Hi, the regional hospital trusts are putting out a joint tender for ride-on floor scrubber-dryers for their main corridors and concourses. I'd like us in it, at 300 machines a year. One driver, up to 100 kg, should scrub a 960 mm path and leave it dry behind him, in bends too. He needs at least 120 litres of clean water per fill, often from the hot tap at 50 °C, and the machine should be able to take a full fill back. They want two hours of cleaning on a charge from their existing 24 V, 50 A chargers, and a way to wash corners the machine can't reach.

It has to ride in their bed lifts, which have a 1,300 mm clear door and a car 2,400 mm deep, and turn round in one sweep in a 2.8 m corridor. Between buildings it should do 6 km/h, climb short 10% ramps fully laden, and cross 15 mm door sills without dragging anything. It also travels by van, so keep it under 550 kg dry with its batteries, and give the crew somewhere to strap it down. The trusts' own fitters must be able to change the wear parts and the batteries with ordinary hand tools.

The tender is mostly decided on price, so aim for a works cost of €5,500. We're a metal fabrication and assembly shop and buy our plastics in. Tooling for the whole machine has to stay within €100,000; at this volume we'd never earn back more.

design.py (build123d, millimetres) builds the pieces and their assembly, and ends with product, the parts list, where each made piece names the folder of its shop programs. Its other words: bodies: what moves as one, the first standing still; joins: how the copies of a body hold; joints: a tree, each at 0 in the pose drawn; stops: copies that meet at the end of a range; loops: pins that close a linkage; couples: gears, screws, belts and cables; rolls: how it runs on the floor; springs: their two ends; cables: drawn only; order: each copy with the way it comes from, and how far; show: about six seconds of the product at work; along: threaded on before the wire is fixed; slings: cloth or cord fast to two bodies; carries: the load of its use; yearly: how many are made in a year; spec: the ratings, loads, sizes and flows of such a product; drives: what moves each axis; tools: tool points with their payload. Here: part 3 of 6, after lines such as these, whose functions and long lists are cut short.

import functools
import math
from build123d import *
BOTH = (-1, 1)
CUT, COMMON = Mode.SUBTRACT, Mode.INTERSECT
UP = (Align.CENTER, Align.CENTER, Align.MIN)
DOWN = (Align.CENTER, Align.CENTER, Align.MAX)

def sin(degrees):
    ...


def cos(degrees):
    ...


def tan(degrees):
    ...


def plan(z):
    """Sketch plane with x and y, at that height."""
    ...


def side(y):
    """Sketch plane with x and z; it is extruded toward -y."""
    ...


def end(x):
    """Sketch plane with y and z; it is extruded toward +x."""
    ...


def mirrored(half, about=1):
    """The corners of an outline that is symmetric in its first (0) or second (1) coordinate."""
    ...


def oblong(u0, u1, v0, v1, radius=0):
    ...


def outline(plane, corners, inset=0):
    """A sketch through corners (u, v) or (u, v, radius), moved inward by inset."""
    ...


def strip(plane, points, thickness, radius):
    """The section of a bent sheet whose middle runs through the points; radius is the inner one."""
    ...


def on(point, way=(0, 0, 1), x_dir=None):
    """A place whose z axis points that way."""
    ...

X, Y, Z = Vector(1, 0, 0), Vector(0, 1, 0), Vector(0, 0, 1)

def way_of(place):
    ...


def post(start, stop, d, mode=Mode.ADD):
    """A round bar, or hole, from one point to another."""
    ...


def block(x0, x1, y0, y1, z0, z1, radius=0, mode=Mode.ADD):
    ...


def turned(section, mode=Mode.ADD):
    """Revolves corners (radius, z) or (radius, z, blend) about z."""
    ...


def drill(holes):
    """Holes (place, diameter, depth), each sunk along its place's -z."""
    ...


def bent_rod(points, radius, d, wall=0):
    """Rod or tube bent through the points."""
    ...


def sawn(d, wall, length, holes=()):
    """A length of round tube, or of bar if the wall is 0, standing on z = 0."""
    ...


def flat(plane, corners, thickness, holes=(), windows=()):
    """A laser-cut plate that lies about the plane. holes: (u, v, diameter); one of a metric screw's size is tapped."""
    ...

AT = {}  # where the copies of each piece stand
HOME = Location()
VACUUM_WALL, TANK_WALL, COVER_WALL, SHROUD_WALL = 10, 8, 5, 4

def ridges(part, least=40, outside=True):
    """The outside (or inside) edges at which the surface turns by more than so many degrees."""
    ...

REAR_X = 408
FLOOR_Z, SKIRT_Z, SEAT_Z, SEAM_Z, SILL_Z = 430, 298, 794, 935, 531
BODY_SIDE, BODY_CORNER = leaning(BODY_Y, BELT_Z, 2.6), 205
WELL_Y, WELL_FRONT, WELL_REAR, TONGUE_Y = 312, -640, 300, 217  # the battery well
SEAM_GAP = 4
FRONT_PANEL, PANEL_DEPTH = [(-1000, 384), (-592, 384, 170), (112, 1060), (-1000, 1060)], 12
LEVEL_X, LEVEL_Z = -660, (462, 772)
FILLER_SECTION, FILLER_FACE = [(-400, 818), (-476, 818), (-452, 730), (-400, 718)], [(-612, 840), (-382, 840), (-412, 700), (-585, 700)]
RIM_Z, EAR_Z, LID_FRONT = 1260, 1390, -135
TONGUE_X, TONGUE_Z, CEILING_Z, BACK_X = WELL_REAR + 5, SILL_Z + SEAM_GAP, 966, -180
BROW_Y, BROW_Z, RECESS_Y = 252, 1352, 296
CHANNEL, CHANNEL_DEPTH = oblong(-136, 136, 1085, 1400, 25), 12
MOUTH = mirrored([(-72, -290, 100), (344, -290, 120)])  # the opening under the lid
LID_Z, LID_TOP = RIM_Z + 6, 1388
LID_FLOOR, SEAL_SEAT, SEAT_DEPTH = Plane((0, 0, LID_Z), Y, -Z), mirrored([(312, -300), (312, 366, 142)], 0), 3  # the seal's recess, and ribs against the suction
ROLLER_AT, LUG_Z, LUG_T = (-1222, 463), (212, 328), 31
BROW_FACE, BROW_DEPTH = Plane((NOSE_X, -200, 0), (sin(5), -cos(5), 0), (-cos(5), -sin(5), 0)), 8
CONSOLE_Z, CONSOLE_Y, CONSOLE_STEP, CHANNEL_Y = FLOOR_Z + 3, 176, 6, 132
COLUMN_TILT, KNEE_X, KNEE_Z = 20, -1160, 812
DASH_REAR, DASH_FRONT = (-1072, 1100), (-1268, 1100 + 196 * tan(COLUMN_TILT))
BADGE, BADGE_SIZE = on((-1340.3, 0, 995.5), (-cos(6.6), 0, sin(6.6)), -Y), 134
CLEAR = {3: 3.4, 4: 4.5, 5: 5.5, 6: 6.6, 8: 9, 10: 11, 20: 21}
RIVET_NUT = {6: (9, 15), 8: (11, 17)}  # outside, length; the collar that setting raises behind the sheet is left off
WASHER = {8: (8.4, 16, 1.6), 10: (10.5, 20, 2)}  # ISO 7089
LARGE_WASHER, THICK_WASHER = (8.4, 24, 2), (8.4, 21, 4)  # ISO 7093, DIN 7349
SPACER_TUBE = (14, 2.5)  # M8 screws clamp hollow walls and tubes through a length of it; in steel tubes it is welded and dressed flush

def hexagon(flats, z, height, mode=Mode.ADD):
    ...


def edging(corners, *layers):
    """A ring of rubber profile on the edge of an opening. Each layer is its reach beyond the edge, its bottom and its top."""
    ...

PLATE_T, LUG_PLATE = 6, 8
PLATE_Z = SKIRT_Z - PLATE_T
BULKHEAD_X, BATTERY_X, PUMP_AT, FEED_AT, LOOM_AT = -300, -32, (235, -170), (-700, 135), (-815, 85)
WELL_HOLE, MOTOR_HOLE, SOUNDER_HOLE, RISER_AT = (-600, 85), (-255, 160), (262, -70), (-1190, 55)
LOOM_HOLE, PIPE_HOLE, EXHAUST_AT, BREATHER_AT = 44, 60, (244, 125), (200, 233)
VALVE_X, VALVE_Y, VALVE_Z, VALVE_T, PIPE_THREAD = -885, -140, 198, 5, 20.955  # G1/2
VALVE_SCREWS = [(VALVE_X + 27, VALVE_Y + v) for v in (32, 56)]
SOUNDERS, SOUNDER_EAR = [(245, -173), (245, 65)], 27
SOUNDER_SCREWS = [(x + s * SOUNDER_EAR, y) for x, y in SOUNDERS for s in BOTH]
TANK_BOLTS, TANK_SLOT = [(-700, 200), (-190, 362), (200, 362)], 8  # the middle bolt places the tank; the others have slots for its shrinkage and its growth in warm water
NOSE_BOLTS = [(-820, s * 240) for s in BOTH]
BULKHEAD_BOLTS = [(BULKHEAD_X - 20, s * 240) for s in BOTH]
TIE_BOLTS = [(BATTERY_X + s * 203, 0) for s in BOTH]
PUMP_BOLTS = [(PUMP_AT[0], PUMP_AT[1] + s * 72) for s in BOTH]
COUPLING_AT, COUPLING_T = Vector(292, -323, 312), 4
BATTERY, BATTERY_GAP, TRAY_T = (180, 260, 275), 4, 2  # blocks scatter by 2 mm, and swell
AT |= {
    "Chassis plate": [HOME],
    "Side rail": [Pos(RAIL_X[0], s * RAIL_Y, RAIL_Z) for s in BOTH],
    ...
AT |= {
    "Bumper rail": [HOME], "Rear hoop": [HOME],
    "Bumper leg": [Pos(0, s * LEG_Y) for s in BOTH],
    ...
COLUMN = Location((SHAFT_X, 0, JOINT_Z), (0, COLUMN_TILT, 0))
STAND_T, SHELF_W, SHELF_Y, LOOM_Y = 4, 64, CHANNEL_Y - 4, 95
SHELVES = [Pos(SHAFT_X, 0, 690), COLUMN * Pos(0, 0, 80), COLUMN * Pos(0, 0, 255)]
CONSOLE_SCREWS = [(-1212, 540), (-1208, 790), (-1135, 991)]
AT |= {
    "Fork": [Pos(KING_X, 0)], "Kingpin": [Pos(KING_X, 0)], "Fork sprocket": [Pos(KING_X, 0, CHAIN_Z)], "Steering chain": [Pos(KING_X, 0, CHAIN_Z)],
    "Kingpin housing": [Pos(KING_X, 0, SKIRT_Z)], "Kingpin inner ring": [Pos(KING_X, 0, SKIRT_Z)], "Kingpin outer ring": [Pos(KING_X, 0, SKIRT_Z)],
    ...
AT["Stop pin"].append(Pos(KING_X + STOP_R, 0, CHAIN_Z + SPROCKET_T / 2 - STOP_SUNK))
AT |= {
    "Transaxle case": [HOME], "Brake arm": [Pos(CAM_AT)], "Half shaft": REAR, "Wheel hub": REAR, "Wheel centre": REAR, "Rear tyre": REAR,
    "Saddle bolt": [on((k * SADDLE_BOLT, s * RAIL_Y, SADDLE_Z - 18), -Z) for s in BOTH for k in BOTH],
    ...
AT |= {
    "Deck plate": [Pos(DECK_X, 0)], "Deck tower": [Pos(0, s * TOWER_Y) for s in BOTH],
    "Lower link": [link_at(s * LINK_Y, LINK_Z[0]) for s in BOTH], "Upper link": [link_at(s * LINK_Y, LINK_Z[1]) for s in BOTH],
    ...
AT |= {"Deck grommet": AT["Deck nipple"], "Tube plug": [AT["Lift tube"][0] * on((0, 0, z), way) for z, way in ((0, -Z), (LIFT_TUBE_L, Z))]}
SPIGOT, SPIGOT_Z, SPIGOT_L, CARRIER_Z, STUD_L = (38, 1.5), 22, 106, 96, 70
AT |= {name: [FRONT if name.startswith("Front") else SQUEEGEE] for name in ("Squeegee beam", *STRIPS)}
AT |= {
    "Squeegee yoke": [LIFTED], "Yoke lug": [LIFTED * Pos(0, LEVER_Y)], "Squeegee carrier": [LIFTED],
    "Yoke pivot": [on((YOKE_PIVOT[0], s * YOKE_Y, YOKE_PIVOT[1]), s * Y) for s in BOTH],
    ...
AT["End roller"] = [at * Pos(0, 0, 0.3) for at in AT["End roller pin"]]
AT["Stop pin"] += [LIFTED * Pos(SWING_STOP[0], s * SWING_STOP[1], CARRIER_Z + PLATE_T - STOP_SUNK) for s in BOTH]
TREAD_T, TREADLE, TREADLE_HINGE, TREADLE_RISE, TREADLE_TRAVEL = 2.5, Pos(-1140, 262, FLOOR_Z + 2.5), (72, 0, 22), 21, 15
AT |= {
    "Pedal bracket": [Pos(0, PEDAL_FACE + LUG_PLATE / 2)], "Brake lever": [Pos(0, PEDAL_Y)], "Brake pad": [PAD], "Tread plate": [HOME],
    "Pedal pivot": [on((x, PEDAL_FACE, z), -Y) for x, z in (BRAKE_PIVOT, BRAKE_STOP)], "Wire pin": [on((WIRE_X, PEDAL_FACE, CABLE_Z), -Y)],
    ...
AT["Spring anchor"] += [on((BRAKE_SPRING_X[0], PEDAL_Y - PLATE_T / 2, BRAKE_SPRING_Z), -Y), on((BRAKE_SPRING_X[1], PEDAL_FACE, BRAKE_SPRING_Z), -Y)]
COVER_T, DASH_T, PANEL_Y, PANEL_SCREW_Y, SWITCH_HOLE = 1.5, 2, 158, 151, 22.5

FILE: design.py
COVER_RISE = Vector(DASH_REAR[0] - KNEE_X, 0, DASH_REAR[1] - KNEE_Z)
COVER = on((KNEE_X, 0, KNEE_Z), Y.cross(COVER_RISE), Y)  # x across, y up the slope
DASH = on((DASH_REAR[0], 0, DASH_REAR[1]), way_of(COLUMN), Y)  # x across, y forward
COLUMN_ON_DASH = Plane(DASH).to_local_coords(COLUMN.position)
COVER_SCREWS = [on((KNEE_X, s * PANEL_SCREW_Y, z), X) for s in BOTH for z in (470, 770)] + [COVER * Pos(s * PANEL_SCREW_Y, 200) for s in BOTH]
DASH_SCREWS = [DASH * Pos(s * PANEL_SCREW_Y, v) for s in BOTH for v in (26, 182)]
KEY_AT, STOP_AT, SELECTORS, ROCKERS, DISPLAY_AT = (-92, 248), (85, 252), [(80, 40), (108, 92), (-104, 150)], [(-104, 68), (-68, 68)], (0, 132)
HORN_AT = (104, 150)
ROCKER, DISPLAY, BOOT = (21, 37, 26), (118, 70, 24), (57, 2)
BOOT_L = 423 + COLUMN_ON_DASH.Z - DASH_T
LAMPS = [Plane(BROW_FACE.from_local_coords((73, 288, -BROW_DEPTH)), z_dir=BROW_FACE.z_dir)]
LAMPS = [on((p.origin.X, s * p.origin.Y, p.origin.Z), (p.z_dir.X, s * p.z_dir.Y, 0)) for p in LAMPS for s in BOTH]
LAMP_D, ROLLER_HUB = 76, 42
CONSOLE_SLEEVE, ROLLER_SLEEVE = (*SPACER_TUBE, CONSOLE_Y - CONSOLE_STEP - CHANNEL_Y), (16, 2.5, LUG_Z[1] + LUG_T - LUG_Z[0])  # they keep the screws from crushing the hollow walls


def make_console_sleeve():
    return sawn(*CONSOLE_SLEEVE)


def make_roller_sleeve():
    return sawn(*ROLLER_SLEEVE)


def make_column_cover():
    top = Vector(KNEE_X, KNEE_Z) + Vector(COVER_RISE.X, COVER_RISE.Z).normalized() * (COVER_RISE.length - 6)
    lean = math.degrees(math.atan2(COVER_RISE.X, COVER_RISE.Z))
    middle = [(KNEE_X + COVER_T / 2, CONSOLE_Z + 2), (KNEE_X + COVER_T / 2, KNEE_Z - COVER_T / 2 * tan(lean / 2)), (top.X + COVER_T / 2 * cos(lean), top.Y - COVER_T / 2 * sin(lean))]
    with BuildPart() as cover:
        extrude(strip(side(PANEL_Y), middle, COVER_T, 3), 2 * PANEL_Y)
        drill([(at * Pos(0, 0, COVER_T), CLEAR[5], COVER_T) for at in COVER_SCREWS] + [(COVER * Pos(*p, COVER_T), SWITCH_HOLE, COVER_T) for p in (KEY_AT, STOP_AT)])
    return cover.part


def make_dashboard():
    holes = [(0, COLUMN_ON_DASH.Y, 26), *[(*p, SWITCH_HOLE) for p in (*SELECTORS, HORN_AT)], *[(s * PANEL_SCREW_Y, v, CLEAR[5]) for s in BOTH for v in (26, 182)]]
    windows = [oblong(u - size[0] / 2, u + size[0] / 2, v - size[1] / 2, v + size[1] / 2) for (u, v), size in [*[(p, ROCKER) for p in ROCKERS], (DISPLAY_AT, DISPLAY)]]
    return flat(plan(DASH_T / 2), oblong(-PANEL_Y, PANEL_Y, 6, 200, 6), DASH_T, holes, windows)


def make_column_sleeve():
    return sawn(*BOOT, BOOT_L)


def snap_in(size, face):
    """A unit that snaps into a cut-out of that size in the dashboard."""
    u, v, deep = size[0] / 2 - 0.1, size[1] / 2 - 0.1, size[2]
    with BuildPart() as unit:
        block(-u, u, -v, v, -deep, 0)
        block(-u - 3, u + 3, -v - 3, v + 3, 0, 3, 2)
        extrude(outline(end(-6), mirrored([(v - 1, -DASH_T - 8), (v + 0.7, -DASH_T - 0.05)], 0)), 12)
        extrude(outline(end(2 - u), face), 2 * u - 4)
    return unit.part


def make_rocker_switch():
    return snap_in(ROCKER, [(-16, 2), (16, 2), (16, 14), (0, 8), (-16, 6)])


def make_display():
    return snap_in(DISPLAY, oblong(-30, 30, 2, 4))


def panel_switch(head):
    with BuildPart() as switch:
        turned([(0, -38), (10.5, -38), (10.5, -14), (11, -14), (11, 0), *head])
    return switch.part


def make_stop_button():
    return panel_switch([(15, 0), (15, 8), (9, 8), (9, 16), (18, 18), (18, 28, 5), (0, 30)])


def make_horn_button():
    return panel_switch([(15, 0), (14, 9), (11, 9), (11, 14, 2), (0, 15)])


def make_key_switch():
    with BuildPart() as switch:
        add(panel_switch([(14, 0), (13, 5), (0, 5)]))
        extrude(outline(end(-2), [(-5, 4), (5, 4), (16, 16, 4), (14, 36, 6), (-14, 36, 6), (-16, 16, 4)]), 4)
    return switch.part


def make_selector_switch():
    with BuildPart() as switch:
        add(panel_switch([(15, 0), (14, 9), (0, 9)]))
        block(-4, 4, -14, 14, 8, 24, 3)
    return switch.part


def make_legend_plate():
    return flat(plan(0.5), oblong(-38, 38, -44, 28, 4), 1, [(0, 0, SWITCH_HOLE)])


BADGE_SCREWS = [(s * 56, k * 56) for s in BOTH for k in BOTH]


def make_badge_plate():
    return flat(plan(0.75), oblong(*[s * BADGE_SIZE / 2 for s in BOTH * 2], 8), 1.5, [(*p, CLEAR[5]) for p in BADGE_SCREWS])


def make_headlight():
    with BuildPart() as lamp:
        turned([(0, -42), (26, -42), (LAMP_D / 2, -24), (LAMP_D / 2, 0), (42, 0), (42, 5, 2), (37, 5), (37, 1), (28, 1), (28, 5), (25, 5), (25, -4), (0, -4)])
        extrude(outline(end(-4), mirrored([(LAMP_D / 2 - 1, -16), (LAMP_D / 2 + 0.6, -COVER_WALL - 0.05)], 0)), 8)  # spring catches
    return lamp.part


def make_headlight_lens():
    with BuildPart() as lens:
        turned([(0, -4), (24.9, -4), (24.9, 4), (14, 10, 20), (0, 10)])
    return lens.part


AT |= {
    "Column cover": [HOME], "Dashboard": [DASH], "Column sleeve": [DASH * Pos(0, COLUMN_ON_DASH.Y, DASH_T)],
    "Cover screw": [at * Pos(0, 0, COVER_T) for at in COVER_SCREWS], "Dashboard screw": [at * Pos(0, 0, DASH_T) for at in DASH_SCREWS],
    "Rocker switch": [DASH * Pos(*p, DASH_T) for p in ROCKERS], "Display": [DASH * Pos(*DISPLAY_AT, DASH_T)], "Selector switch": [DASH * Pos(*p, DASH_T) for p in SELECTORS],
    "Key switch": [COVER * Pos(*KEY_AT, COVER_T)], "Legend plate": [COVER * Pos(*STOP_AT, COVER_T)], "Stop button": [COVER * Pos(*STOP_AT, COVER_T + 1)],
    "Horn button": [DASH * Pos(*HORN_AT, DASH_T)], "Switch nut": [DASH * on((*p, 0), -Z) for p in (*SELECTORS, HORN_AT)] + [COVER * on((*p, 0), -Z) for p in (KEY_AT, STOP_AT)],
    **{name: [on((x, s * (CHANNEL_Y + out), z), s * Y) for s in BOTH for x, z in CONSOLE_SCREWS]
       for name, out in (("Stand rivet nut", 0), ("Console sleeve", 0), ("Console washer", CONSOLE_SLEEVE[2]), ("Console screw", CONSOLE_SLEEVE[2] + LARGE_WASHER[2]))},
    "Badge plate": [BADGE], "Badge screw": [BADGE * Pos(*p, 1.5) for p in BADGE_SCREWS],
    "Headlight": LAMPS, "Headlight lens": LAMPS, "Headlight halo": [at * Pos(0, 0, 1) for at in LAMPS],
    "Corner roller": [Pos(ROLLER_AT[0], s * ROLLER_AT[1], LUG_Z[0] + LUG_T + 0.3 + k * (ROLLER_HUB + 0.4)) for s in BOTH for k in (0, 1)],
    "Roller sleeve": [Pos(ROLLER_AT[0], s * ROLLER_AT[1], LUG_Z[0]) for s in BOTH],
    "Roller washer": [on((ROLLER_AT[0], s * ROLLER_AT[1], z), way) for z, way in ((LUG_Z[1] + LUG_T, Z), (LUG_Z[0], -Z)) for s in BOTH],
    "Nose insert": [on((*p, SKIRT_Z), -Z) for p in NOSE_BOLTS], "Nose bolt": [on((*p, PLATE_Z), -Z) for p in NOSE_BOLTS],
}
AT |= {name: [at * Pos(0, 0, WASHER[10][2]) for at in washers] for name, washers in (("Roller bolt", AT["Roller washer"][:2]), ("Roller nut", AT["Roller washer"][2:]))}

# ---------------------------------------------------------------- seat; its plate, the batteries and the electrics under it
SEAT_T, BULKHEAD_T, BACK_PLATE_X, SEAT_SWITCH_X = 4, 3, -198, -480
SEAT_PLATE_BOLTS, SEAT_REAR_BOLTS = [(-695, s * 268) for s in BOTH], [(BULKHEAD_X - 20, s * 268) for s in BOTH]
SEAT_BOLTS = [(x, s * 130) for x in (-610, -380) for s in BOTH]
PANEL = on((BULKHEAD_X + BULKHEAD_T, 0, 0), X, Y)  # the bulkhead's rear face: x across, y up
FUSE_AT, CONTROLLER_AT, CONTACTORS, GEAR_SCREW = (-255, 690), (-20, 690), [(-185, 690), (105, 690), (170, 690)], 52
BRANCHES_AT, BRANCH_STUDS, AUXILIARY_AT, STUD_V, STUD_H = (245, 690), (-22, 0, 22), (-131, 690), 28, 12
SWITCHGEAR = {  # width, height and depth, terminal studs, places
    "Fuse holder": ((34, 84, 30), mirrored([(0, STUD_V)]), [FUSE_AT]), "Fuse block": ((70, 84, 30), mirrored([(u, STUD_V) for u in BRANCH_STUDS]), [BRANCHES_AT]),
    "Auxiliary fuse holder": ((46, 84, 30), [(0, STUD_V), (-12, -STUD_V), (12, -STUD_V)], [AUXILIARY_AT]), "Contactor": ((54, 84, 44), mirrored([(0, STUD_V)]), CONTACTORS),
    "Traction controller": ((170, 88, 44), mirrored([(-60, STUD_V), (60, STUD_V)]), [CONTROLLER_AT]),
}
GEAR_SCREWS = [PANEL * Pos(u, v + s * GEAR_SCREW) for _, _, places in SWITCHGEAR.values() for u, v in places for s in BOTH]
CABLE_WAY, CABLE_WAYS = oblong(-65, 65, -130, 130, 30), [PANEL * Pos(s * 175, 470) for s in BOTH]
SOCKET_AT, SOCKET_D, SOCKET_DEEP = (-560, -272), 40, 45  # the charger plugs in beside the seat
BOARD_SIZE, BOARD_T, BOARD_HOLES, STANDOFF = (170, 140), 1.6, [(s * 79, k * 64) for s in BOTH for k in BOTH], 10
PLUGS = {  # the middle of each plug on the board; no two are alike
    "supply": (64, -60), "rear": (36, -60), "actuators": (4, -60), "front": (-22, -60), "coils": (-52, -60),
    "traction": (58, 62), "interlock": (34, 62), "brake": (10, 62), "accelerator": (-10, 62), "console": (-46, 62),
}
LEADS = {  # in their order in the box's cable entry: plug, place on it, diameter
    "plus": ("supply", 2.5, 4), "minus": ("supply", -2.5, 4), "traction": ("traction", 0, 4), "pump": ("rear", 12, 5), "beacon": ("rear", 4, 4), "horn": ("rear", -4, 3), "buzzer": ("rear", -12, 3),
    "charger": ("interlock", 3, 4), "seat": ("interlock", -3, 4), "deck actuator": ("actuators", 4, 5), "squeegee actuator": ("actuators", -4, 5), "brake": ("brake", 0, 4),
    "accelerator": ("accelerator", 0, 4), "solenoid": ("front", 6, 4), "left lamp": ("front", -2, 4), "right lamp": ("front", -7, 4), "console": ("console", 0, 9),
    "main coil": ("coils", 8, 4), "brush coil": ("coils", 0, 4), "vacuum coil": ("coils", -8, 4),
}
BOX_U, BOX_V, BOX_TOP, BOX_WALL, BOX_LID = 102, (-130, 80), 45, 3, 6  # the board's splash-proof box, in the board's coordinates
BOX_SCREWS = [(s * (BOX_U - 8), v) for s in BOTH for v in (BOX_V[0] + 8, BOX_V[1] - 8)]
ENTRY_SIZE, ENTRY_H, ENTRY_PITCH = (84, 8), 34, 8
ENTRY = {name: ((len(LEADS) - 1) / 2 - k) * ENTRY_PITCH for k, name in enumerate(LEADS)}
BOARD = on((BULKHEAD_X - BOX_WALL - STANDOFF, 0, 545), -X, -Y)
BATTERIES = [Pos(BATTERY_X + s * (BATTERY[0] + BATTERY_GAP) / 2, k * (BATTERY[1] + BATTERY_GAP) / 2, SKIRT_Z + TRAY_T) * Rot(0, 0, 90 + 90 * s) for s, k in ((-1, -1), (1, -1), (1, 1), (-1, 1))]
POLE_D, POLE_H = 20, 16
BATTERY_TOP, TERMINAL_Y, TIE_ROD = SKIRT_Z + TRAY_T + BATTERY[2], 85, 320


def make_seat_plate():
    middle = SEAT_Z + SEAT_T / 2
    with BuildPart() as plate:
        extrude(strip(side(264), [(-742, middle), (BACK_PLATE_X, middle), (BACK_PLATE_X, 1220)], SEAT_T, 4), 528)
        block(-742, BACK_PLATE_X - 30, -304, 304, SEAT_Z, SEAT_Z + SEAT_T, 10)
        for places, d in ((SEAT_PLATE_BOLTS + SEAT_BOLTS, CLEAR[8]), (SEAT_REAR_BOLTS, CLEAR[6]), ([(SEAT_SWITCH_X, 0)], 40), ([SOCKET_AT], SOCKET_D + 0.5)):
            drill([(Pos(*p, SEAT_Z + SEAT_T), d, SEAT_T) for p in places])
        extrude(outline(end(BACK_PLATE_X - 5), oblong(-170, 170, 860, 1160, 30)), 10, mode=CUT)
    return plate.part


def make_seat():
    base = SEAT_Z + SEAT_T
    with BuildPart() as seat:
        with BuildPart() as cushion:
            extrude(outline(side(236), [(-764, base + 26, 24), (-250, base + 26), (-250, 904), (-540, 904, 400), (-700, 920, 120), (-774, 904, 44)]), 472)
            extrude(outline(plan(base), oblong(-900, -200, -232, 232)), 200, mode=COMMON)
            fillet(ridges(cushion.part), 12)
        block(-730, -240, -200, 200, base, base + 40, 30)
        with BuildPart():  # backrest
            loft([outline(plan(z), oblong(x, -208, -half, half, r)) for z, x, half, r in ((880, -318, 222, 30), (1020, -330, 232, 36), (1200, -296, 216, 34), (1270, -278, 190, 28), (1288, -258, 160, 18))], ruled=True)
        for s in BOTH:
            with BuildPart() as arm:
                extrude(outline(side(s * 268 + 23), [(-232, 1098, 14), (-576, 1080, 12), (-556, 1040, 30), (-410, 1020, 200), (-232, 1020, 14)]), 46)
                fillet(ridges(arm.part), 9)
            post((-262, s * 200, 1055), (-262, s * 260, 1055), 40)
        drill([(on((*p, base), -Z), 8, 14) for p in SEAT_BOLTS])
    return seat.part


def make_bulkhead():
    x, low, high = BULKHEAD_X + BULKHEAD_T / 2, SKIRT_Z + BULKHEAD_T / 2, SEAT_Z - BULKHEAD_T / 2
    with BuildPart() as wall:
        extrude(strip(side(290), [(x - 38, low), (x, low), (x, high), (x - 38, high)], BULKHEAD_T, 3), 580)
        drill([(Pos(*p, SKIRT_Z + BULKHEAD_T), CLEAR[8], BULKHEAD_T) for p in BULKHEAD_BOLTS] + [(Pos(*p, SEAT_Z), RIVET_NUT[6][0], BULKHEAD_T) for p in SEAT_REAR_BOLTS])
        drill([(at, CLEAR[5], BULKHEAD_T) for at in GEAR_SCREWS] + [(BOARD * Pos(*p, -STANDOFF - BOX_WALL), 3, BULKHEAD_T) for p in BOARD_HOLES])
        for at in CABLE_WAYS:
            extrude(outline(Plane(at), CABLE_WAY), BULKHEAD_T + 1, both=True, mode=CUT)
    return wall.part


def make_edge_trim():
    return edging(CABLE_WAY, (4, 0, 2), (0.3, -BULKHEAD_T, 0), (2, -BULKHEAD_T - 2, -BULKHEAD_T))


def make_switchgear(name):
    """A unit on two screws, with its terminal studs."""
    (wide, high, deep), studs, _ = SWITCHGEAR[name]
    with BuildPart() as unit:
        block(-wide / 2, wide / 2, -GEAR_SCREW - 8, GEAR_SCREW + 8, 0, 4, 4)
        block(-wide / 2, wide / 2, -high / 2, high / 2, 4, deep, 4)
        for u, v in studs:
            post((u, v, deep), (u, v, deep + STUD_H), 8)
        drill([(Pos(0, s * GEAR_SCREW, 4), CLEAR[5], 4) for s in BOTH])
    return unit.part


def make_boot(d, high):
    """Rubber over a terminal of that size; the cable leaves through its top."""
    with BuildPart() as boot:
        turned([(d / 2 - 0.2, 0), (d / 2 + 4.5, 0), (d / 2 + 4.5, high + 4, 3), (5.3, high + 4), (5.3, high), (d / 2 - 0.2, high)])
    return boot.part


def make_charge_socket():
    with BuildPart() as socket:
        turned([(0, -SOCKET_DEEP), (18, -SOCKET_DEEP), (18, -16), (SOCKET_D / 2, -16), (SOCKET_D / 2, 0), (27, 0), (27, 4), (22, 4), (22, 12), (24, 12), (24, 22, 3), (0, 23)])
    return socket.part


def make_sounder():
    """Hangs under the chassis at z = 0, with its mouth to the rear."""
    with BuildPart() as sounder:
        block(-20, 20, -22, 22, -35, 0, 4)
        block(-SOUNDER_EAR - 7, SOUNDER_EAR + 7, -8, 8, -3, 0, 6)
        post((17, 0, -20), (21, 0, -20), 18, CUT)
        drill([(Pos(s * SOUNDER_EAR, 0), CLEAR[5], 3) for s in BOTH])
    return sounder.part

def make_board_box():
    back = -STANDOFF - BOX_WALL
    with BuildPart() as box:
        block(-BOX_U, BOX_U, *BOX_V, back, BOX_TOP, 8)
        block(BOX_WALL - BOX_U, BOX_U - BOX_WALL, BOX_V[0] + BOX_WALL, BOX_V[1] - BOX_WALL, -STANDOFF, BOX_TOP, 5, CUT)
        for p in BOX_SCREWS:
            post((*p, -STANDOFF), (*p, BOX_TOP), 12)
        block(-ENTRY_SIZE[0], ENTRY_SIZE[0], BOX_V[0], BOX_V[0] + BOX_WALL, ENTRY_H - ENTRY_SIZE[1], ENTRY_H + ENTRY_SIZE[1], mode=CUT)
        drill([(Pos(*p, BOX_TOP), 4, 10) for p in BOX_SCREWS] + [(Pos(*p, -STANDOFF), CLEAR[3], BOX_WALL) for p in BOARD_HOLES])
    return box.part


def make_box_lid():
    with BuildPart() as lid:
        block(-BOX_U, BOX_U, *BOX_V, BOX_TOP, BOX_TOP + BOX_LID, 8)
        block(16 - BOX_U, BOX_U - 16, BOX_V[0] + BOX_WALL, BOX_V[1] - BOX_WALL, BOX_TOP, BOX_TOP + BOX_LID - BOX_WALL, 4, CUT)
        drill([(Pos(*p, BOX_TOP + BOX_LID), CLEAR[4], BOX_LID) for p in BOX_SCREWS])
    return lid.part


def make_cable_entry():
    (u, v), face = ENTRY_SIZE, BOX_V[0]
    with BuildPart() as membrane:
        for more, start, stop in ((2.5, face - 3, face), (0.3, face, face + BOX_WALL + 2)):
            block(-u - more, u + more, start, stop, ENTRY_H - v - more, ENTRY_H + v + more)
        drill([(on((ENTRY[name], face - 3, ENTRY_H), -Y), d + 0.1, 10) for name, (_, _, d) in LEADS.items()])
    return membrane.part


def make_main_board():
    return flat(plan(BOARD_T / 2), oblong(-BOARD_SIZE[0] / 2, BOARD_SIZE[0] / 2, -BOARD_SIZE[1] / 2, BOARD_SIZE[1] / 2), BOARD_T, [(*p, 3.2) for p in BOARD_HOLES])


def make_standoff():
    with BuildPart() as spacer:
        hexagon(5.5, -STANDOFF, STANDOFF)
        post((0, 0, -STANDOFF), (0, 0, -STANDOFF - 8), 3)
        Cylinder(1.5, 7, align=DOWN, mode=CUT)
    return spacer.part


def make_battery():
    u, v, high = BATTERY[0] / 2, BATTERY[1] / 2, BATTERY[2]
    with BuildPart() as battery:
        block(-u, u, -v, v, 0, high, 8)
        chamfer(battery.faces().sort_by(Axis.Z)[0].edges(), 3)
        with Locations(*[(0, s * TERMINAL_Y, high) for s in BOTH]):
            Cylinder(POLE_D / 2, POLE_H, align=UP)
        with Locations(*[(45, y, high) for y in (-55, 0, 55)]):
            Cylinder(13, 6, align=UP)
    return battery.part


def make_battery_clamp():
    return flat(plan(BATTERY_TOP + PLATE_T / 2), oblong(TIE_BOLTS[0][0] - 14, TIE_BOLTS[1][0] + 14, -22, 22, 8), PLATE_T, [(*p, CLEAR[8]) for p in TIE_BOLTS])


AT |= {
    "Seat plate": [HOME], "Seat": [HOME], "Bulkhead": [HOME], "Battery clamp": [HOME], "Battery": BATTERIES, "Main board": [BOARD],
    "Seat bolt": [on((*p, SEAT_Z), -Z) for p in SEAT_BOLTS], "Seat insert": [Pos(*p, SEAT_Z) for p in SEAT_PLATE_BOLTS],
    "Seat plate bolt": [Pos(*p, SEAT_Z + SEAT_T) for p in SEAT_PLATE_BOLTS], "Seat plate screw": [Pos(*p, SEAT_Z + SEAT_T) for p in SEAT_REAR_BOLTS],
    "Bulkhead bolt": [Pos(*p, SKIRT_Z + BULKHEAD_T) for p in BULKHEAD_BOLTS],
    "Clamp rod": [Pos(*p, (PLATE_Z + BATTERY_TOP + PLATE_T + TIE_ROD) / 2) for p in TIE_BOLTS],
    "Clamp nut": [on((*p, z), way) for z, way in ((PLATE_Z, -Z), (BATTERY_TOP + PLATE_T, Z)) for p in TIE_BOLTS],
    **{name: [PANEL * Pos(*p) for p in places] for name, (_, _, places) in SWITCHGEAR.items()}, "Switchgear screw": [at * Pos(0, 0, 4) for at in GEAR_SCREWS],
    "Stud boot": [PANEL * Pos(*p) * Pos(*q, size[2]) for size, studs, places in SWITCHGEAR.values() for p in places for q in studs],
    "Pole boot": [at * Pos(0, s * TERMINAL_Y, BATTERY[2]) for at in BATTERIES for s in BOTH], "Edge trim": CABLE_WAYS,
    "Charge socket": [Pos(*SOCKET_AT, SEAT_Z + SEAT_T)], "Socket nut": [on((*SOCKET_AT, SEAT_Z), -Z)], "Seat rivet nut": [Pos(*p, SEAT_Z) for p in SEAT_REAR_BOLTS],
    "Horn": [Pos(*SOUNDERS[0], PLATE_Z)], "Reversing buzzer": [Pos(*SOUNDERS[1], PLATE_Z)], "Sounder screw": [on((*p, PLATE_Z - 3), -Z) for p in SOUNDER_SCREWS],
    "Board box": [BOARD], "Box lid": [BOARD], "Cable entry": [BOARD], "Box screw": [BOARD * Pos(*p, BOX_TOP + BOX_LID) for p in BOX_SCREWS],
    "Board standoff": [BOARD * Pos(*p) for p in BOARD_HOLES], "Board screw": [BOARD * Pos(*p, BOARD_T) for p in BOARD_HOLES],
}

# ---------------------------------------------------------------- clean water; strainer, solenoid, pump and ports
VALVE = on((VALVE_X, VALVE_Y, VALVE_Z), Y, X)  # z runs upstream from the bracket's middle
SOLENOID_FACE = -VALVE_T / 2 - 50
VALVE_STEM = on((-28, 0, 34), -X)
FILLER_AT, FILLER_D, LEVEL_D = (-515, -445, FILLER_SECTION[0][1]), 32, 12
LEVEL_FACE = BODY_SIDE.offset(-PANEL_DEPTH - 4)
LEVEL_PORTS = [on(LEVEL_FACE.from_local_coords((LEVEL_X, z, 0)), LEVEL_FACE.z_dir, X) for z in LEVEL_Z]
BALANCE_PORTS = [on((-365, s * WELL_Y, 335), -s * Y) for s in BOTH]
HOSE_D, PUMP_HOSE_D = 16, 12  # outsides of the 12 x 16 solution hose and of the pump's 8 x 12 pressure hose
BALANCE = (40, 32)  # hole and hose between the halves; the right half breathes through a hose that ends under the chassis
PUMP_PORT, FEED_PORT, VENT_PORT = on((170, -WELL_Y, 330), Y), on((*FEED_AT, SKIRT_Z), -Z), on((BREATHER_AT[0], WELL_Y, 890), -Y)
DRAIN_PLUG_AT, DRAIN_PLUG_D = (-480, 410), 25
COUPLING, COUPLING_INLET, COUPLING_L = on(COUPLING_AT, Y, X), (0, -26, 25), 73


def make_ball_valve():
    face = VALVE_T / 2
    with BuildPart() as valve:
        turned([(5, face - 18), (PIPE_THREAD / 2, face - 18), (PIPE_THREAD / 2, face), (13, face), (13, 18), (17, 24), (17, 44), (13, 50), (13, 66), (7, 66), (7, 88), (5, 88)])
        for z in (face, 54):
            hexagon(27, z, 12)
        post((0, 0, 34), (-28, 0, 34), 12)
        Cylinder(5, 200, mode=CUT)
        drill([(VALVE_STEM, 5, 10)])
    return valve.part


def make_valve_handle():
    with BuildPart() as handle:
        extrude(outline(end(-36), [(-27, 31, 2), (0, 22, 9), (27, 31, 2), (27, 37, 2), (0, 46, 9), (-27, 37, 2)]), 8)
        drill([(VALVE_STEM * Pos(0, 0, 8), CLEAR[5], 8)])
    return handle.part


def make_strainer():
    face = -VALVE_T / 2
    with BuildPart() as strainer:
        turned([(PIPE_THREAD / 2, face), (17, face), (17, face - 50), (PIPE_THREAD / 2, face - 50), (PIPE_THREAD / 2, face - 62), (0, face - 62), (0, face - 14), (PIPE_THREAD / 2, face - 14)])
        post((0, 12, face - 32), (0, 76, face - 32), 34)
        post((0, 0, face - 14), (0, 0, face - 62), 10, CUT)
    return strainer.part


def make_solenoid_valve():
    face = SOLENOID_FACE
    with BuildPart() as valve:
        block(-16, 16, -16, 16, face - 38, face, 4)
        post((0, -16, face - 20), (0, -54, face - 20), 32)  # coil
        for z in (face - 8, face - 30):
            post((16, 0, z), (32, 0, z), 12)  # one outlet for each brush
        post((0, 0, face), (0, 0, face - 14), PIPE_THREAD, CUT)
    return valve.part


def make_spray_pump():
    with BuildPart() as pump:
        block(-30, 30, -82, 82, 0, 6, 8)
        post((0, -10, 38), (0, 60, 38), 66)
        block(-34, 34, -58, -10, 5, 72, 10)
        for s, barb in zip(BOTH, (12, 8)):
            post((s * 18, -34, 70), (s * 18, -34, 90), barb)
        drill([(Pos(0, s * 72, 6), CLEAR[6], 6) for s in BOTH])
    return pump.part


def make_filler_cap():
    with BuildPart() as cap:
        turned([(12, -10), (FILLER_D * 0.52, -10), (FILLER_D * 0.52, 0), (20, 0), (20, 10, 3), (0, 12), (0, 6), (12, 6)])
        extrude(outline(end(-5), mirrored([(17, 9), (13, 32, 10)], 0)), 10)
    return cap.part


def make_drain_plug():
    """Its handle screws the rubber out against the hole."""
    r = DRAIN_PLUG_D / 2
    with BuildPart() as plug:
        turned([(0, -18), (r, -18, 2), (r + 1.5, -TANK_WALL - 3), (r + 0.6, -TANK_WALL), (r + 0.6, 0), (r + 5, 0), (r + 5, 3), (4, 3), (4, 9), (0, 9)])
        block(-20, 20, -4, 4, 8, 15, 3)
    return plug.part


def make_spray_coupling():
    x, y, z = COUPLING_INLET
    with BuildPart() as coupling:
        turned([(0, -18), (4, -18), (4, 0), (10, 0), (10, 38), (12, 38), (12, 60, 2), (7, 60), (7, COUPLING_L), (0, COUPLING_L)])
        hexagon(21, 0, 12)
        post((x, 0, z), COUPLING_INLET, 8)
        post((x, 2, z), COUPLING_INLET, 5, CUT)
        post((x, 0, z - 4), (x, 0, COUPLING_L), 6, CUT)
    return coupling.part


def make_tank_pad():
    """Six of them carry the full recovery tank on the flanks."""
    with BuildPart() as pad:
        turned([(0, -9), (5.3, -9), (5.3, 0), (20, 0), (20, SEAM_GAP), (0, SEAM_GAP)])
    return pad.part


def make_level_tube():
    rise = LEVEL_Z[1] - LEVEL_Z[0]
    return bent_rod([(0, 0, -8), (0, 0, 9), (0, rise, 9), (0, rise, -8)], 7, LEVEL_D, 1.5)


AT |= {name: [VALVE] for name in ("Ball valve", "Valve handle", "Strainer", "Solenoid valve")}
AT |= {
    "Handle screw": [VALVE * VALVE_STEM * Pos(0, 0, 8)], "Spray pump": [Pos(*PUMP_AT, SKIRT_Z)], "Pump screw": [Pos(*p, SKIRT_Z + 6) for p in PUMP_BOLTS],
    "Filler cap": [Pos(*FILLER_AT)], "Level tube": LEVEL_PORTS[:1], "Hose tail": [PUMP_PORT, FEED_PORT, VENT_PORT], "Balance tail": BALANCE_PORTS, "Balance grommet": BALANCE_PORTS,
    "Tank pad": [Pos(x, s * 362, SEAM_Z) for s in BOTH for x in (10, 120, 230)],
    "Loom grommet": [Pos(*WELL_HOLE, SKIRT_Z), Pos(*MOTOR_HOLE, SKIRT_Z), on((*LOOM_AT, PLATE_Z), -Z)],
    "Tank insert": [on((x, s * y, SKIRT_Z), -Z) for s in BOTH for x, y in TANK_BOLTS], "Tank washer": [on((x, s * y, PLATE_Z), -Z) for s in BOTH for x, y in TANK_BOLTS],
    "Cable grommet": [Pos(*SOUNDER_HOLE, SKIRT_Z), Pos(*RISER_AT, FLOOR_Z + PLATE_T), *[at * Pos(0, LOOM_Y) for at in SHELVES]], "Breather grommet": [Pos(*BREATHER_AT, SKIRT_Z)],
    "Valve bracket": [HOME], "Valve screw": [on((*p, PLATE_Z - VALVE_T), -Z) for p in VALVE_SCREWS], "Spray coupling": [COUPLING],
    "Drain plug": [on((DRAIN_PLUG_AT[0], s * DRAIN_PLUG_AT[1], SKIRT_Z), -Z) for s in BOTH],
}
AT |= {"Tank grommet": AT["Hose tail"], "Tank bolt": [at * Pos(0, 0, THICK_WASHER[2]) for at in AT["Tank washer"]]}

# ---------------------------------------------------------------- recovery tank's fittings
HINGE_X, HINGE_Z, HINGE_Y, HINGE_T, HINGE_PITCH, HINGE_REACH, TILT = REAR_X + 7, SILL_Z + SEAM_GAP / 2, 168, 3, 26, 24, 65
LID_HINGE, LID_HINGE_Y, LID_OPEN = (-143, 1398), 154, 120  # the lid passes its balance at 106 degrees, and then leans on its stay
HOSE_X, DRAIN_D, SUCTION_D, ARCH_Z, ARCH_R, GUIDE = 435, 48, 40, 1172, 56, (12, 40)
DRAIN_Y = ARCH_R + GUIDE[0] / 2 + DRAIN_D / 2 + 1
CHANNEL_X = REAR_X - CHANNEL_DEPTH
DRAIN_LOW, DRAIN_END = 468, 935
DRAIN_KNEE = Vector(354, 66, DRAIN_LOW)
DRAIN_START = DRAIN_KNEE + (Vector(HOSE_X, -DRAIN_Y, DRAIN_LOW) - DRAIN_KNEE).normalized() * 50
HOOK_Y, HOOK_T, HOOK_SCREWS = -186, 3, (1222, 1196)
SPOUT_D, SPOUT_FLANGE, SPOUT_L, SPOUT_HOLE = 40, 4, 30, 38  # the drain's spigot is spin-welded into the tank's floor
BASKET_AT, BASKET_R, INLET_D, INLET_AXIS = (270, 0, 1240), 62, 50, ARCH_Z + 6
VACUUM_AT, STANDPIPE, STANDPIPE_L, EXHAUST_Z, STACK_L = (80, 175), (50, 3), 215, 400, 125  # vacuum motor, standpipe, float and basket
VACUUM_BOLTS = [(VACUUM_AT[0] + 86 * cos(a), VACUUM_AT[1] + 86 * sin(a)) for a in (0, 120, 240)]
FLOAT_X, FLOAT_D, FLOAT_RISE = -62, 56, 22
BEACON_X, CAGE_R, BEACON_SCREWS = 25, 57, [(49.5 * cos(a), 49.5 * sin(a)) for a in (90, 210, 330)]
STAY, STAY_LOOP = [Vector(-20, -352, RIM_Z), Vector(-20, -326, LID_Z)], 131  # the lid's stay and the tank's two tethers
TETHER, TETHER_LOW = [Vector(100, -WELL_Y, 850), Vector(-140, -RECESS_Y, 928)], 722


def hinge_leaf(way, knuckles):
    with BuildPart() as leaf:
        extrude(outline(end(REAR_X - HINGE_X), oblong(-42, 42, *sorted((way * 6.5, way * 38)), 2)), HINGE_T)
        for y0, y1 in knuckles:
            post((0, y0, 0), (0, y1, 0), 12)
            extrude(outline(side(y1), [(0, 0), (-7, way * 5), (-7, way * 9), (-4, way * 9)]), y1 - y0)
        post((0, -42, 0), (0, 42, 0), 6.1 if way > 0 else 6, CUT if way > 0 else Mode.ADD)
        drill([(on((REAR_X + HINGE_T - HINGE_X, k * HINGE_PITCH, way * HINGE_REACH), X), CLEAR[6], HINGE_T) for k in (-1, 0, 1)])
    return leaf.part


def make_hinge_fixed_leaf():
    return hinge_leaf(-1, [(-42, -21), (21, 42)])


def make_hinge_moving_leaf():
    return hinge_leaf(1, [(-20.8, 20.8)])


LID_LEAF_SCREWS = [(-103, s * 20) for s in BOTH]
BROW_LEAF_SCREWS = [(s * 20, 1322) for s in BOTH]


def make_lid_hinge_leaf():
    """The cranked leaf on the tank's brow."""
    x, z = LID_HINGE
    with BuildPart() as leaf:
        extrude(strip(side(34), [(BACK_X - 1.5, 1304), (BACK_X - 1.5, z - 11), (x - 4, z - 11)], 3, 3), 68)
        for y in (-34, 18):
            post((x, y, z), (x, y + 16, z), 12)
            block(x - 8, x - 1, y, y + 16, z - 11, z - 3)
        post((x, -34, z), (x, 34, z), 6)
        drill([(on((BACK_X - 3, *p), -X), CLEAR[6], 3) for p in BROW_LEAF_SCREWS])
    return leaf.part


def make_lid_hinge_flap():
    x, z = LID_HINGE
    with BuildPart() as flap:
        block(x + 9, -88, -34, 34, LID_TOP, LID_TOP + 3, 3)
        post((x, -17.8, z), (x, 17.8, z), 12)
        extrude(outline(side(17.8), [(x, z + 3), (x, z - 3), (x + 12, LID_TOP), (x + 20, LID_TOP + 3)]), 35.6)
        post((x, -20, z), (x, 20, z), 6.1, CUT)
        drill([(Pos(*p, LID_TOP + 3), CLEAR[5], 3) for p in LID_LEAF_SCREWS])
    return flap.part


def corrugated(path, d, pitch=13):
    """A corrugated hose along a wire."""
    count = 2 * round(path.length / pitch)
    frames = [Plane(path.position_at(k / count), x_dir=(t := path.tangent_at(k / count)).cross(Vector(1, 0.01, 0)), z_dir=t) for k in range(count + 1)]
    with BuildPart() as hose:
        add(Solid.make_loft([Wire.make_circle(d / 2 - 3 * (k % 2), frame) for k, frame in enumerate(frames)], True))
        add(Solid.sweep(Face(Wire.make_circle(d / 2 - 5, frames[0])), path), mode=CUT)
    return hose.part


def make_drain_hose():
    with BuildLine() as path:
        FilletPolyline(DRAIN_START, (HOSE_X, -DRAIN_Y, DRAIN_LOW), (HOSE_X, -DRAIN_Y, ARCH_Z), radius=55)
        ThreePointArc((HOSE_X, -DRAIN_Y, ARCH_Z), (HOSE_X, 0, ARCH_Z + DRAIN_Y), (HOSE_X, DRAIN_Y, ARCH_Z))
        Line((HOSE_X, DRAIN_Y, ARCH_Z), (HOSE_X, DRAIN_Y, DRAIN_END))
    return corrugated(path.wire(), DRAIN_D)


def make_drain_elbow():
    return bent_rod([DRAIN_START, DRAIN_KNEE, DRAIN_KNEE + Z * (TONGUE_Z - SPOUT_FLANGE - DRAIN_LOW)], 34, DRAIN_D + 4, 7)


def make_drain_spigot():
    r = SPOUT_D / 2
    with BuildPart() as spigot:
        turned([(16, VACUUM_WALL), (SPOUT_HOLE / 2, VACUUM_WALL), (SPOUT_HOLE / 2, 0), (31, 0), (31, -SPOUT_FLANGE), (r, -SPOUT_FLANGE), (r, 7 - SPOUT_L), (r + 1, 6 - SPOUT_L), (r - 1.5, -SPOUT_L), (16, -SPOUT_L)])
    return spigot.part


def make_worm_clip():
    r = DRAIN_D / 2 + 1.5
    with BuildPart() as clip:
        turned(oblong(r, r + 0.8, -6, 6))
        post((r + 5, -10, 0), (r + 5, 12, 0), 10)
        post((r + 5, 12, 0), (r + 5, 18, 0), 7)
    return clip.part


def make_drain_cuff():
    with BuildPart() as cuff:
        turned([(19, 0), (26, 0), (26, -34), (22, -38), (23, -108), (26, -112), (26, -150, 5), (0, -156), (0, -146), (19, -146)])
        with Locations(Location((0, -30, -126), (0, 90, 0))):
            Torus(19, 2.5)  # the cap's keeper
    return cuff.part


SUCTION_END, INLET_Z = 560, ARCH_Z - 50


def make_suction_hose():
    with BuildPart() as hose:
        ribs = [(SUCTION_D / 2 - 3 * (k % 2), SUCTION_END + (INLET_Z - SUCTION_END) * k / 92) for k in range(93)]
        turned([(SUCTION_D / 2 - 5, SUCTION_END), *ribs, (SUCTION_D / 2 - 5, INLET_Z)])
    return hose.part


def make_inlet_elbow():
    """A flange and a bead hold it in the tank's wall, and its end carries the basket."""
    inside = CHANNEL_X - VACUUM_WALL
    with BuildPart() as elbow:
        add(bent_rod([(HOSE_X, 0, INLET_Z), (HOSE_X, 0, INLET_AXIS), (BASKET_AT[0] + BASKET_R - 22, 0, INLET_AXIS)], 30, INLET_D, 10))
        for start, stop, d in ((CHANNEL_X, CHANNEL_X + 4, 62), (inside - 3, inside, 54)):
            post((start, 0, INLET_AXIS), (stop, 0, INLET_AXIS), d)
        post((inside - 4, 0, INLET_AXIS), (CHANNEL_X + 5, 0, INLET_AXIS), INLET_D - 20, CUT)
    return elbow.part


def make_squeegee_cuff():
    with BuildPart() as cuff:
        turned([(SPIGOT[0] / 2 - 1, -34), (24, -34), (24, 6), (22, 10), (22, 24), (16, 24), (16, 0), (SPIGOT[0] / 2 - 1, 0)])
    return cuff.part


CLIP_TAB = 13
CLIPS = {DRAIN_D: [on((REAR_X, s * DRAIN_Y, z), X, -s * Z) for s, z in ((-1, 660), (-1, 1062), (1, 1062))], SUCTION_D: [on((REAR_X, 0, z), X, Z) for z in (596, 816, 1001)]}


def make_hose_clip(d):
    """Screwed by its tab to a closed insert in the tank's wall at z = 0."""
    z = HOSE_X - REAR_X
    with BuildPart() as clip:
        with Locations(Location((0, 0, z), (0, 90, 0))):
            Cylinder(d / 2 + 3, 26)
        block(-13, 13, -12, 12, 0, z - d / 2 + 3)
        post((-14, 0, z), (14, 0, z), d, CUT)
        block(-14, 14, -d * 0.43, d * 0.43, z, z + d, mode=CUT)
        block(-13, 13, 0, d / 2 + CLIP_TAB + 8, 0, 2.5, 4)
        drill([(Pos(0, d / 2 + CLIP_TAB, 2.5), CLEAR[6], 2.5)])
    return clip.part


GUIDE_LEG = 46
GUIDE_HOLES = [(on((GUIDE[1], s * ARCH_R, 16 - GUIDE_LEG), X), CLEAR[6], GUIDE[1]) for s in BOTH]


def make_hose_guide():
    with BuildPart() as guide:
        top = ARCH_R
        extrude(strip(end(0), [(-ARCH_R, -GUIDE_LEG), (-ARCH_R, top), (ARCH_R, top), (ARCH_R, -GUIDE_LEG)], GUIDE[0], ARCH_R - GUIDE[0] / 2), GUIDE[1])
        drill(GUIDE_HOLES)
    return guide.part


def make_hose_hook():
    x = REAR_X + HOOK_T / 2
    with BuildPart() as hook:
        extrude(strip(side(13), [(x, 1236), (x, 1112), (x + 66, 1112), (x + 66, 1150)], HOOK_T, 6), 26)
        drill([(on((REAR_X + HOOK_T, 0, z), X), CLEAR[6], HOOK_T) for z in HOOK_SCREWS])
    return hook.part


GUN = [Vector(492, -272, 1030), Vector(533, -312, 908), Vector(446, -256, 796)]


def make_spray_gun():
    inlet, knee, tip = GUN
    grip, barrel = (knee - inlet).normalized(), (tip - knee).normalized()
    with BuildPart() as gun:
        post(inlet, inlet + grip * 34, 22)
        post(inlet + grip * 30, knee, 26)
        post(knee - barrel * 30, knee + barrel * 46, 30)
        post(knee, tip - barrel * 24, 21)
        post(tip - barrel * 26, tip, 15)
        post(knee + barrel * 34, inlet + grip * 36 + barrel * 44, 9)  # trigger
    return gun.part


def make_mouth_seal():
    """It clips over the mouth's edge. The lid's weight and the suction squeeze its sponge by 28%."""
    return edging(MOUTH, (14, 0, (LID_Z + SEAT_DEPTH - RIM_Z) / 0.72), (0.8, -VACUUM_WALL, 0), (4, -VACUUM_WALL - 3, -VACUUM_WALL))


def make_debris_basket():
    r, z = BASKET_R, INLET_AXIS - BASKET_AT[2]
    with BuildPart() as basket:
        turned([(0, -170), (r, -170), (r, 0), (r + 5, 0), (r + 5, 1.5), (r - 1.5, 1.5), (r - 1.5, -168.5), (0, -168.5)])
        post((r - 16, 0, z), (r + 8, 0, z), INLET_D + 2)
        post((0, 0, z), (r + 9, 0, z), INLET_D - 1, CUT)
        with Locations((0, 0, -135)):
            with PolarLocations(r, 24):
                Box(10, 4, 56, mode=CUT)
    return basket.part


def make_vacuum_motor():
    with BuildPart() as motor:
        turned([(STANDPIPE[0] / 2, 0), (98, 0), (98, -4), (73, -4), (73, -86, 8), (48, -86), (48, -172, 8), (0, -172), (0, -20), (STANDPIPE[0] / 2, -20)])
        post((0, -50, -56), (100, -50, -56), 42)  # exhaust
        drill([(on((x - VACUUM_AT[0], y - VACUUM_AT[1], -4), -Z), CLEAR[6], 4) for x, y in VACUUM_BOLTS])
    return motor.part


def make_exhaust_hose():
    """Leads the damp exhaust to a stack through the chassis; the two part when the tank tilts."""
    (x, y), z = EXHAUST_AT, CEILING_Z - 56
    return bent_rod([(VACUUM_AT[0] + 78, y, z), (x, y, z), (x, y, EXHAUST_Z)], 55, 48, 4)


def make_exhaust_stack():
    return sawn(*STANDPIPE, STACK_L)


def make_standpipe():
    return sawn(*STANDPIPE, STANDPIPE_L)


FLOAT_SEAT = 36
FLOAT_Z = FLOAT_SEAT - math.sqrt((FLOAT_D / 2) ** 2 - 18 ** 2) - FLOAT_RISE


def make_float_cage():
    """Sits on the standpipe; the ball rises to the seat and shuts off the vacuum."""
    r, low = FLOAT_D / 2 + 0.5, FLOAT_Z - FLOAT_D / 2
    with BuildPart() as cage:
        block(FLOAT_X - 32, 30, -30, 30, FLOAT_SEAT, 84, 29)
        post((0, 0, -20), (0, 0, FLOAT_SEAT), 58)
        post((FLOAT_X, 0, low - 3), (FLOAT_X, 0, low), 64)
        with Locations((FLOAT_X, 0, low)):
            with PolarLocations(r + 1.5, 6, 30):
                Cylinder(1.5, FLOAT_SEAT - low, align=UP)
        block(FLOAT_X - 24, 24, -24, 24, FLOAT_SEAT + 4, 80, 23, CUT)
        post((0, 0, -20), (0, 0, 0), STANDPIPE[0] + 0.1, CUT)
        post((0, 0, 0), (0, 0, 50), 44, CUT)
        post((FLOAT_X, 0, FLOAT_SEAT), (FLOAT_X, 0, 50), 36, CUT)
    return cage.part


def make_float_ball():
    with BuildPart() as ball:
        Sphere(FLOAT_D / 2)
    return ball.part


def make_beacon_base():
    with BuildPart() as base:
        turned([(0, 0), (60, 0), (60, 4), (44, 4), (43, 34), (0, 34)])
        drill([(Pos(*p, 4), CLEAR[5], 4) for p in BEACON_SCREWS])
    return base.part


def make_beacon_lens():
    with BuildPart() as lens:
        turned([(39, 34), (42, 34), (42, 60), (41, 61), (41, 96, 8), (0, 98), (0, 95), (38, 93, 6)])
    return lens.part


def make_beacon_cage():
    with BuildPart() as cage:
        with PolarLocations(0, 6):
            add(bent_rod([(CAGE_R, 0, 5), (CAGE_R, 0, 98), (20, 0, 110)], 12, 3))
        turned(oblong(44.5, 60, 4, 6))
        drill([(Pos(*p, 6), CLEAR[5], 2) for p in BEACON_SCREWS])
        for radius, z in ((CAGE_R, 44), (CAGE_R, 80), (21, 109.5)):
            turned(oblong(radius - 2.2, radius + 2.2, z - 2.2, z + 2.2, 1.5))
    return cage.part


def tether(s):
    """On the left (1) or the right (-1). It pulls square to both its screws."""
    a, b = [Vector(p.X, s * p.Y, p.Z) for p in TETHER]
    inward = s * Y
    with BuildPart() as rope:
        add(bent_rod([a + inward * 2.7 - Z * 8, (a.X, s * -300, TETHER_LOW), (b.X, s * -290, TETHER_LOW), b + inward * 2.7 - Z * 8], 30, 5))
        for eye in (a, b):
            post(eye, eye + inward * 6, 22)
            post(eye, eye + inward * 6, CLEAR[8], CUT)
    return rope.part


def make_left_tether():
    return tether(1)


def make_right_tether():
    return tether(-1)


def make_lid_stay():
    (a, b), loop = STAY, STAY_LOOP
    with BuildPart() as cord:
        add(bent_rod([(a.X + 7, a.Y, RIM_Z + 3), (loop, a.Y, RIM_Z + 3), (loop, b.Y, RIM_Z + 3), (b.X + 7, b.Y, RIM_Z + 3)], 12, 3.6))
        post(a, a + Z * 2, 20)
        post(b, b - Z * 2, 20)
        drill([(on(a + Z * 2), CLEAR[6], 2), (on(b - Z * 2, -Z), CLEAR[6], 2)])
    return cord.part


STAY_HOLES = [on(STAY[0]), on(STAY[1], -Z)]
HINGES = [Pos(HINGE_X, s * HINGE_Y, HINGE_Z) for s in BOTH]
LID_HINGES = [Pos(0, s * LID_HINGE_Y) for s in BOTH]
HINGE_HOLES = {way: [on((REAR_X, s * HINGE_Y + k * HINGE_PITCH, HINGE_Z + way * HINGE_REACH), X) for s in BOTH for k in (-1, 0, 1)] for way in BOTH}
BROW_HOLES = [at * on((BACK_X, *p), -X) for at in LID_HINGES for p in BROW_LEAF_SCREWS]
TETHER_HOLES = [on((p.X, -s * p.Y, p.Z), -s * Y) for p in TETHER for s in BOTH]
GUIDE_AT = Pos(CHANNEL_X, 0, ARCH_Z)
FITTING_HOLES = {"Guide screw": ([GUIDE_AT * at * Pos(0, 0, -GUIDE[1]) for at, _, _ in GUIDE_HOLES], GUIDE[1]), "Hook screw": ([on((REAR_X, HOOK_Y, z), X) for z in HOOK_SCREWS], HOOK_T),
                 "Brow screw": (BROW_HOLES, 3), "Vacuum screw": ([on((*p, CEILING_Z), -Z) for p in VACUUM_BOLTS], 4), "Upper hinge screw": (HINGE_HOLES[1], HINGE_T),
                 "Clip screw": ([at * Pos(0, d / 2 + CLIP_TAB) for d, places in CLIPS.items() for at in places], 2.5)}
FLOAT = Pos(*VACUUM_AT, CEILING_Z - 20 + STANDPIPE_L)
BEACON = Pos(BEACON_X, 0, LID_TOP)
AT |= {name: [at * Pos(0, 0, grip) for at in places] for name, (places, grip) in FITTING_HOLES.items()}
AT |= {name: [HOME] for name in ("Clean tank left", "Clean tank right", "Recovery tank", "Lid", "Nose", "Console", "Drain hose", "Drain elbow", "Inlet elbow", "Spray gun", "Left tether", "Right tether", "Lid stay")}
AT |= {
    "Fitting insert": [at for places, _ in FITTING_HOLES.values() for at in places] + STAY_HOLES[:1], "Lid insert": STAY_HOLES[1:],
    "Stay screw": [at * Pos(0, 0, 2) for at in STAY_HOLES], "Sill insert": HINGE_HOLES[-1], "Tether insert": TETHER_HOLES,
    "Lower hinge screw": [at * Pos(0, 0, HINGE_T) for at in HINGE_HOLES[-1]], "Tether screw": [at * Pos(0, 0, 6) for at in TETHER_HOLES],
    "Hinge fixed leaf": HINGES, "Hinge moving leaf": HINGES, "Lid hinge leaf": LID_HINGES, "Lid hinge flap": LID_HINGES,
    "Lid screw": [at * Pos(*p, LID_TOP + 3) for at in LID_HINGES for p in LID_LEAF_SCREWS],
    "Drain cuff": [Pos(HOSE_X, DRAIN_Y, DRAIN_END)], "Suction hose": [Pos(HOSE_X, 0)], "Squeegee cuff": [AT["Suction spigot"][0] * Pos(0, 0, SPIGOT_L)],
    "Drain clip": CLIPS[DRAIN_D], "Suction clip": CLIPS[SUCTION_D], "Exhaust hose": [HOME],
    "Hose guide": [GUIDE_AT], "Hose hook": [Pos(0, HOOK_Y)],
    "Mouth seal": [Pos(0, 0, RIM_Z)], "Debris basket": [Pos(*BASKET_AT)], "Exhaust stack": [Pos(*EXHAUST_AT, EXHAUST_Z - 0.5 - STACK_L)],
    "Drain spigot": [Pos(DRAIN_KNEE.X, DRAIN_KNEE.Y, TONGUE_Z)], "Worm clip": [Pos(DRAIN_KNEE.X, DRAIN_KNEE.Y, TONGUE_Z - 15)],
    "Vacuum motor": [Pos(*VACUUM_AT, CEILING_Z)], "Standpipe": [Pos(*VACUUM_AT, CEILING_Z - 20)], "Pipe seal": [Pos(*VACUUM_AT, CEILING_Z + VACUUM_WALL), Pos(*EXHAUST_AT, SKIRT_Z)],
    "Float cage": [FLOAT], "Float ball": [FLOAT * Pos(FLOAT_X, 0, FLOAT_Z)],
    "Beacon base": [BEACON], "Beacon lens": [BEACON], "Beacon cage": [BEACON], "Beacon screw": [BEACON * Pos(*p, 6) for p in BEACON_SCREWS],
}


# ---------------------------------------------------------------- the mouldings with their inserts and openings
def under(*screws):
    """The places at which screws (name, grip) enter a moulding."""
    return [at * Pos(0, 0, -grip) for name, grip in screws for at in AT[name]]


AT |= {
    "Floor insert": under(("Tread screw", TREAD_T), ("Treadle screw", TREAD_T + 6)), "Crown insert": under(("Lid screw", 3), ("Beacon screw", 6)),
    "Console insert": under(("Cover screw", COVER_T), ("Dashboard screw", DASH_T), ("Badge screw", 1.5)),
}


INSERTS = {**dict.fromkeys(("Nose insert", "Seat insert", "Tank insert", "Tether insert"), 8), **dict.fromkeys(("Fitting insert", "Sill insert", "Lid insert"), 6),
           **dict.fromkeys(("Skirt insert", "Floor insert", "Console insert", "Crown insert"), 5)}
INSERTS_IN = {  # the inserts of each moulding: name and copies
    "Clean tank left": [("Tank insert", 1, 2, 3), ("Seat insert", 1), ("Sill insert", 1, 2, 3), ("Tether insert", 1)],
    "Clean tank right": [("Tank insert", 4, 5, 6), ("Seat insert", 2), ("Sill insert", 4, 5, 6), ("Tether insert", 2)],
    "Recovery tank": ["Fitting insert", ("Tether insert", 3, 4)], "Lid": ["Lid insert", "Crown insert"], "Nose": ["Nose insert", "Floor insert"], "Console": ["Console insert"],
}


def the(*kinds):
    """The copies of each piece named; (name, 1, 2) picks some."""
    kinds = [(kind, *range(1, len(AT[kind]) + 1)) if isinstance(kind, str) else kind for kind in kinds]
    return [f"{name}-{number}" for name, *numbers in kinds for number in numbers]
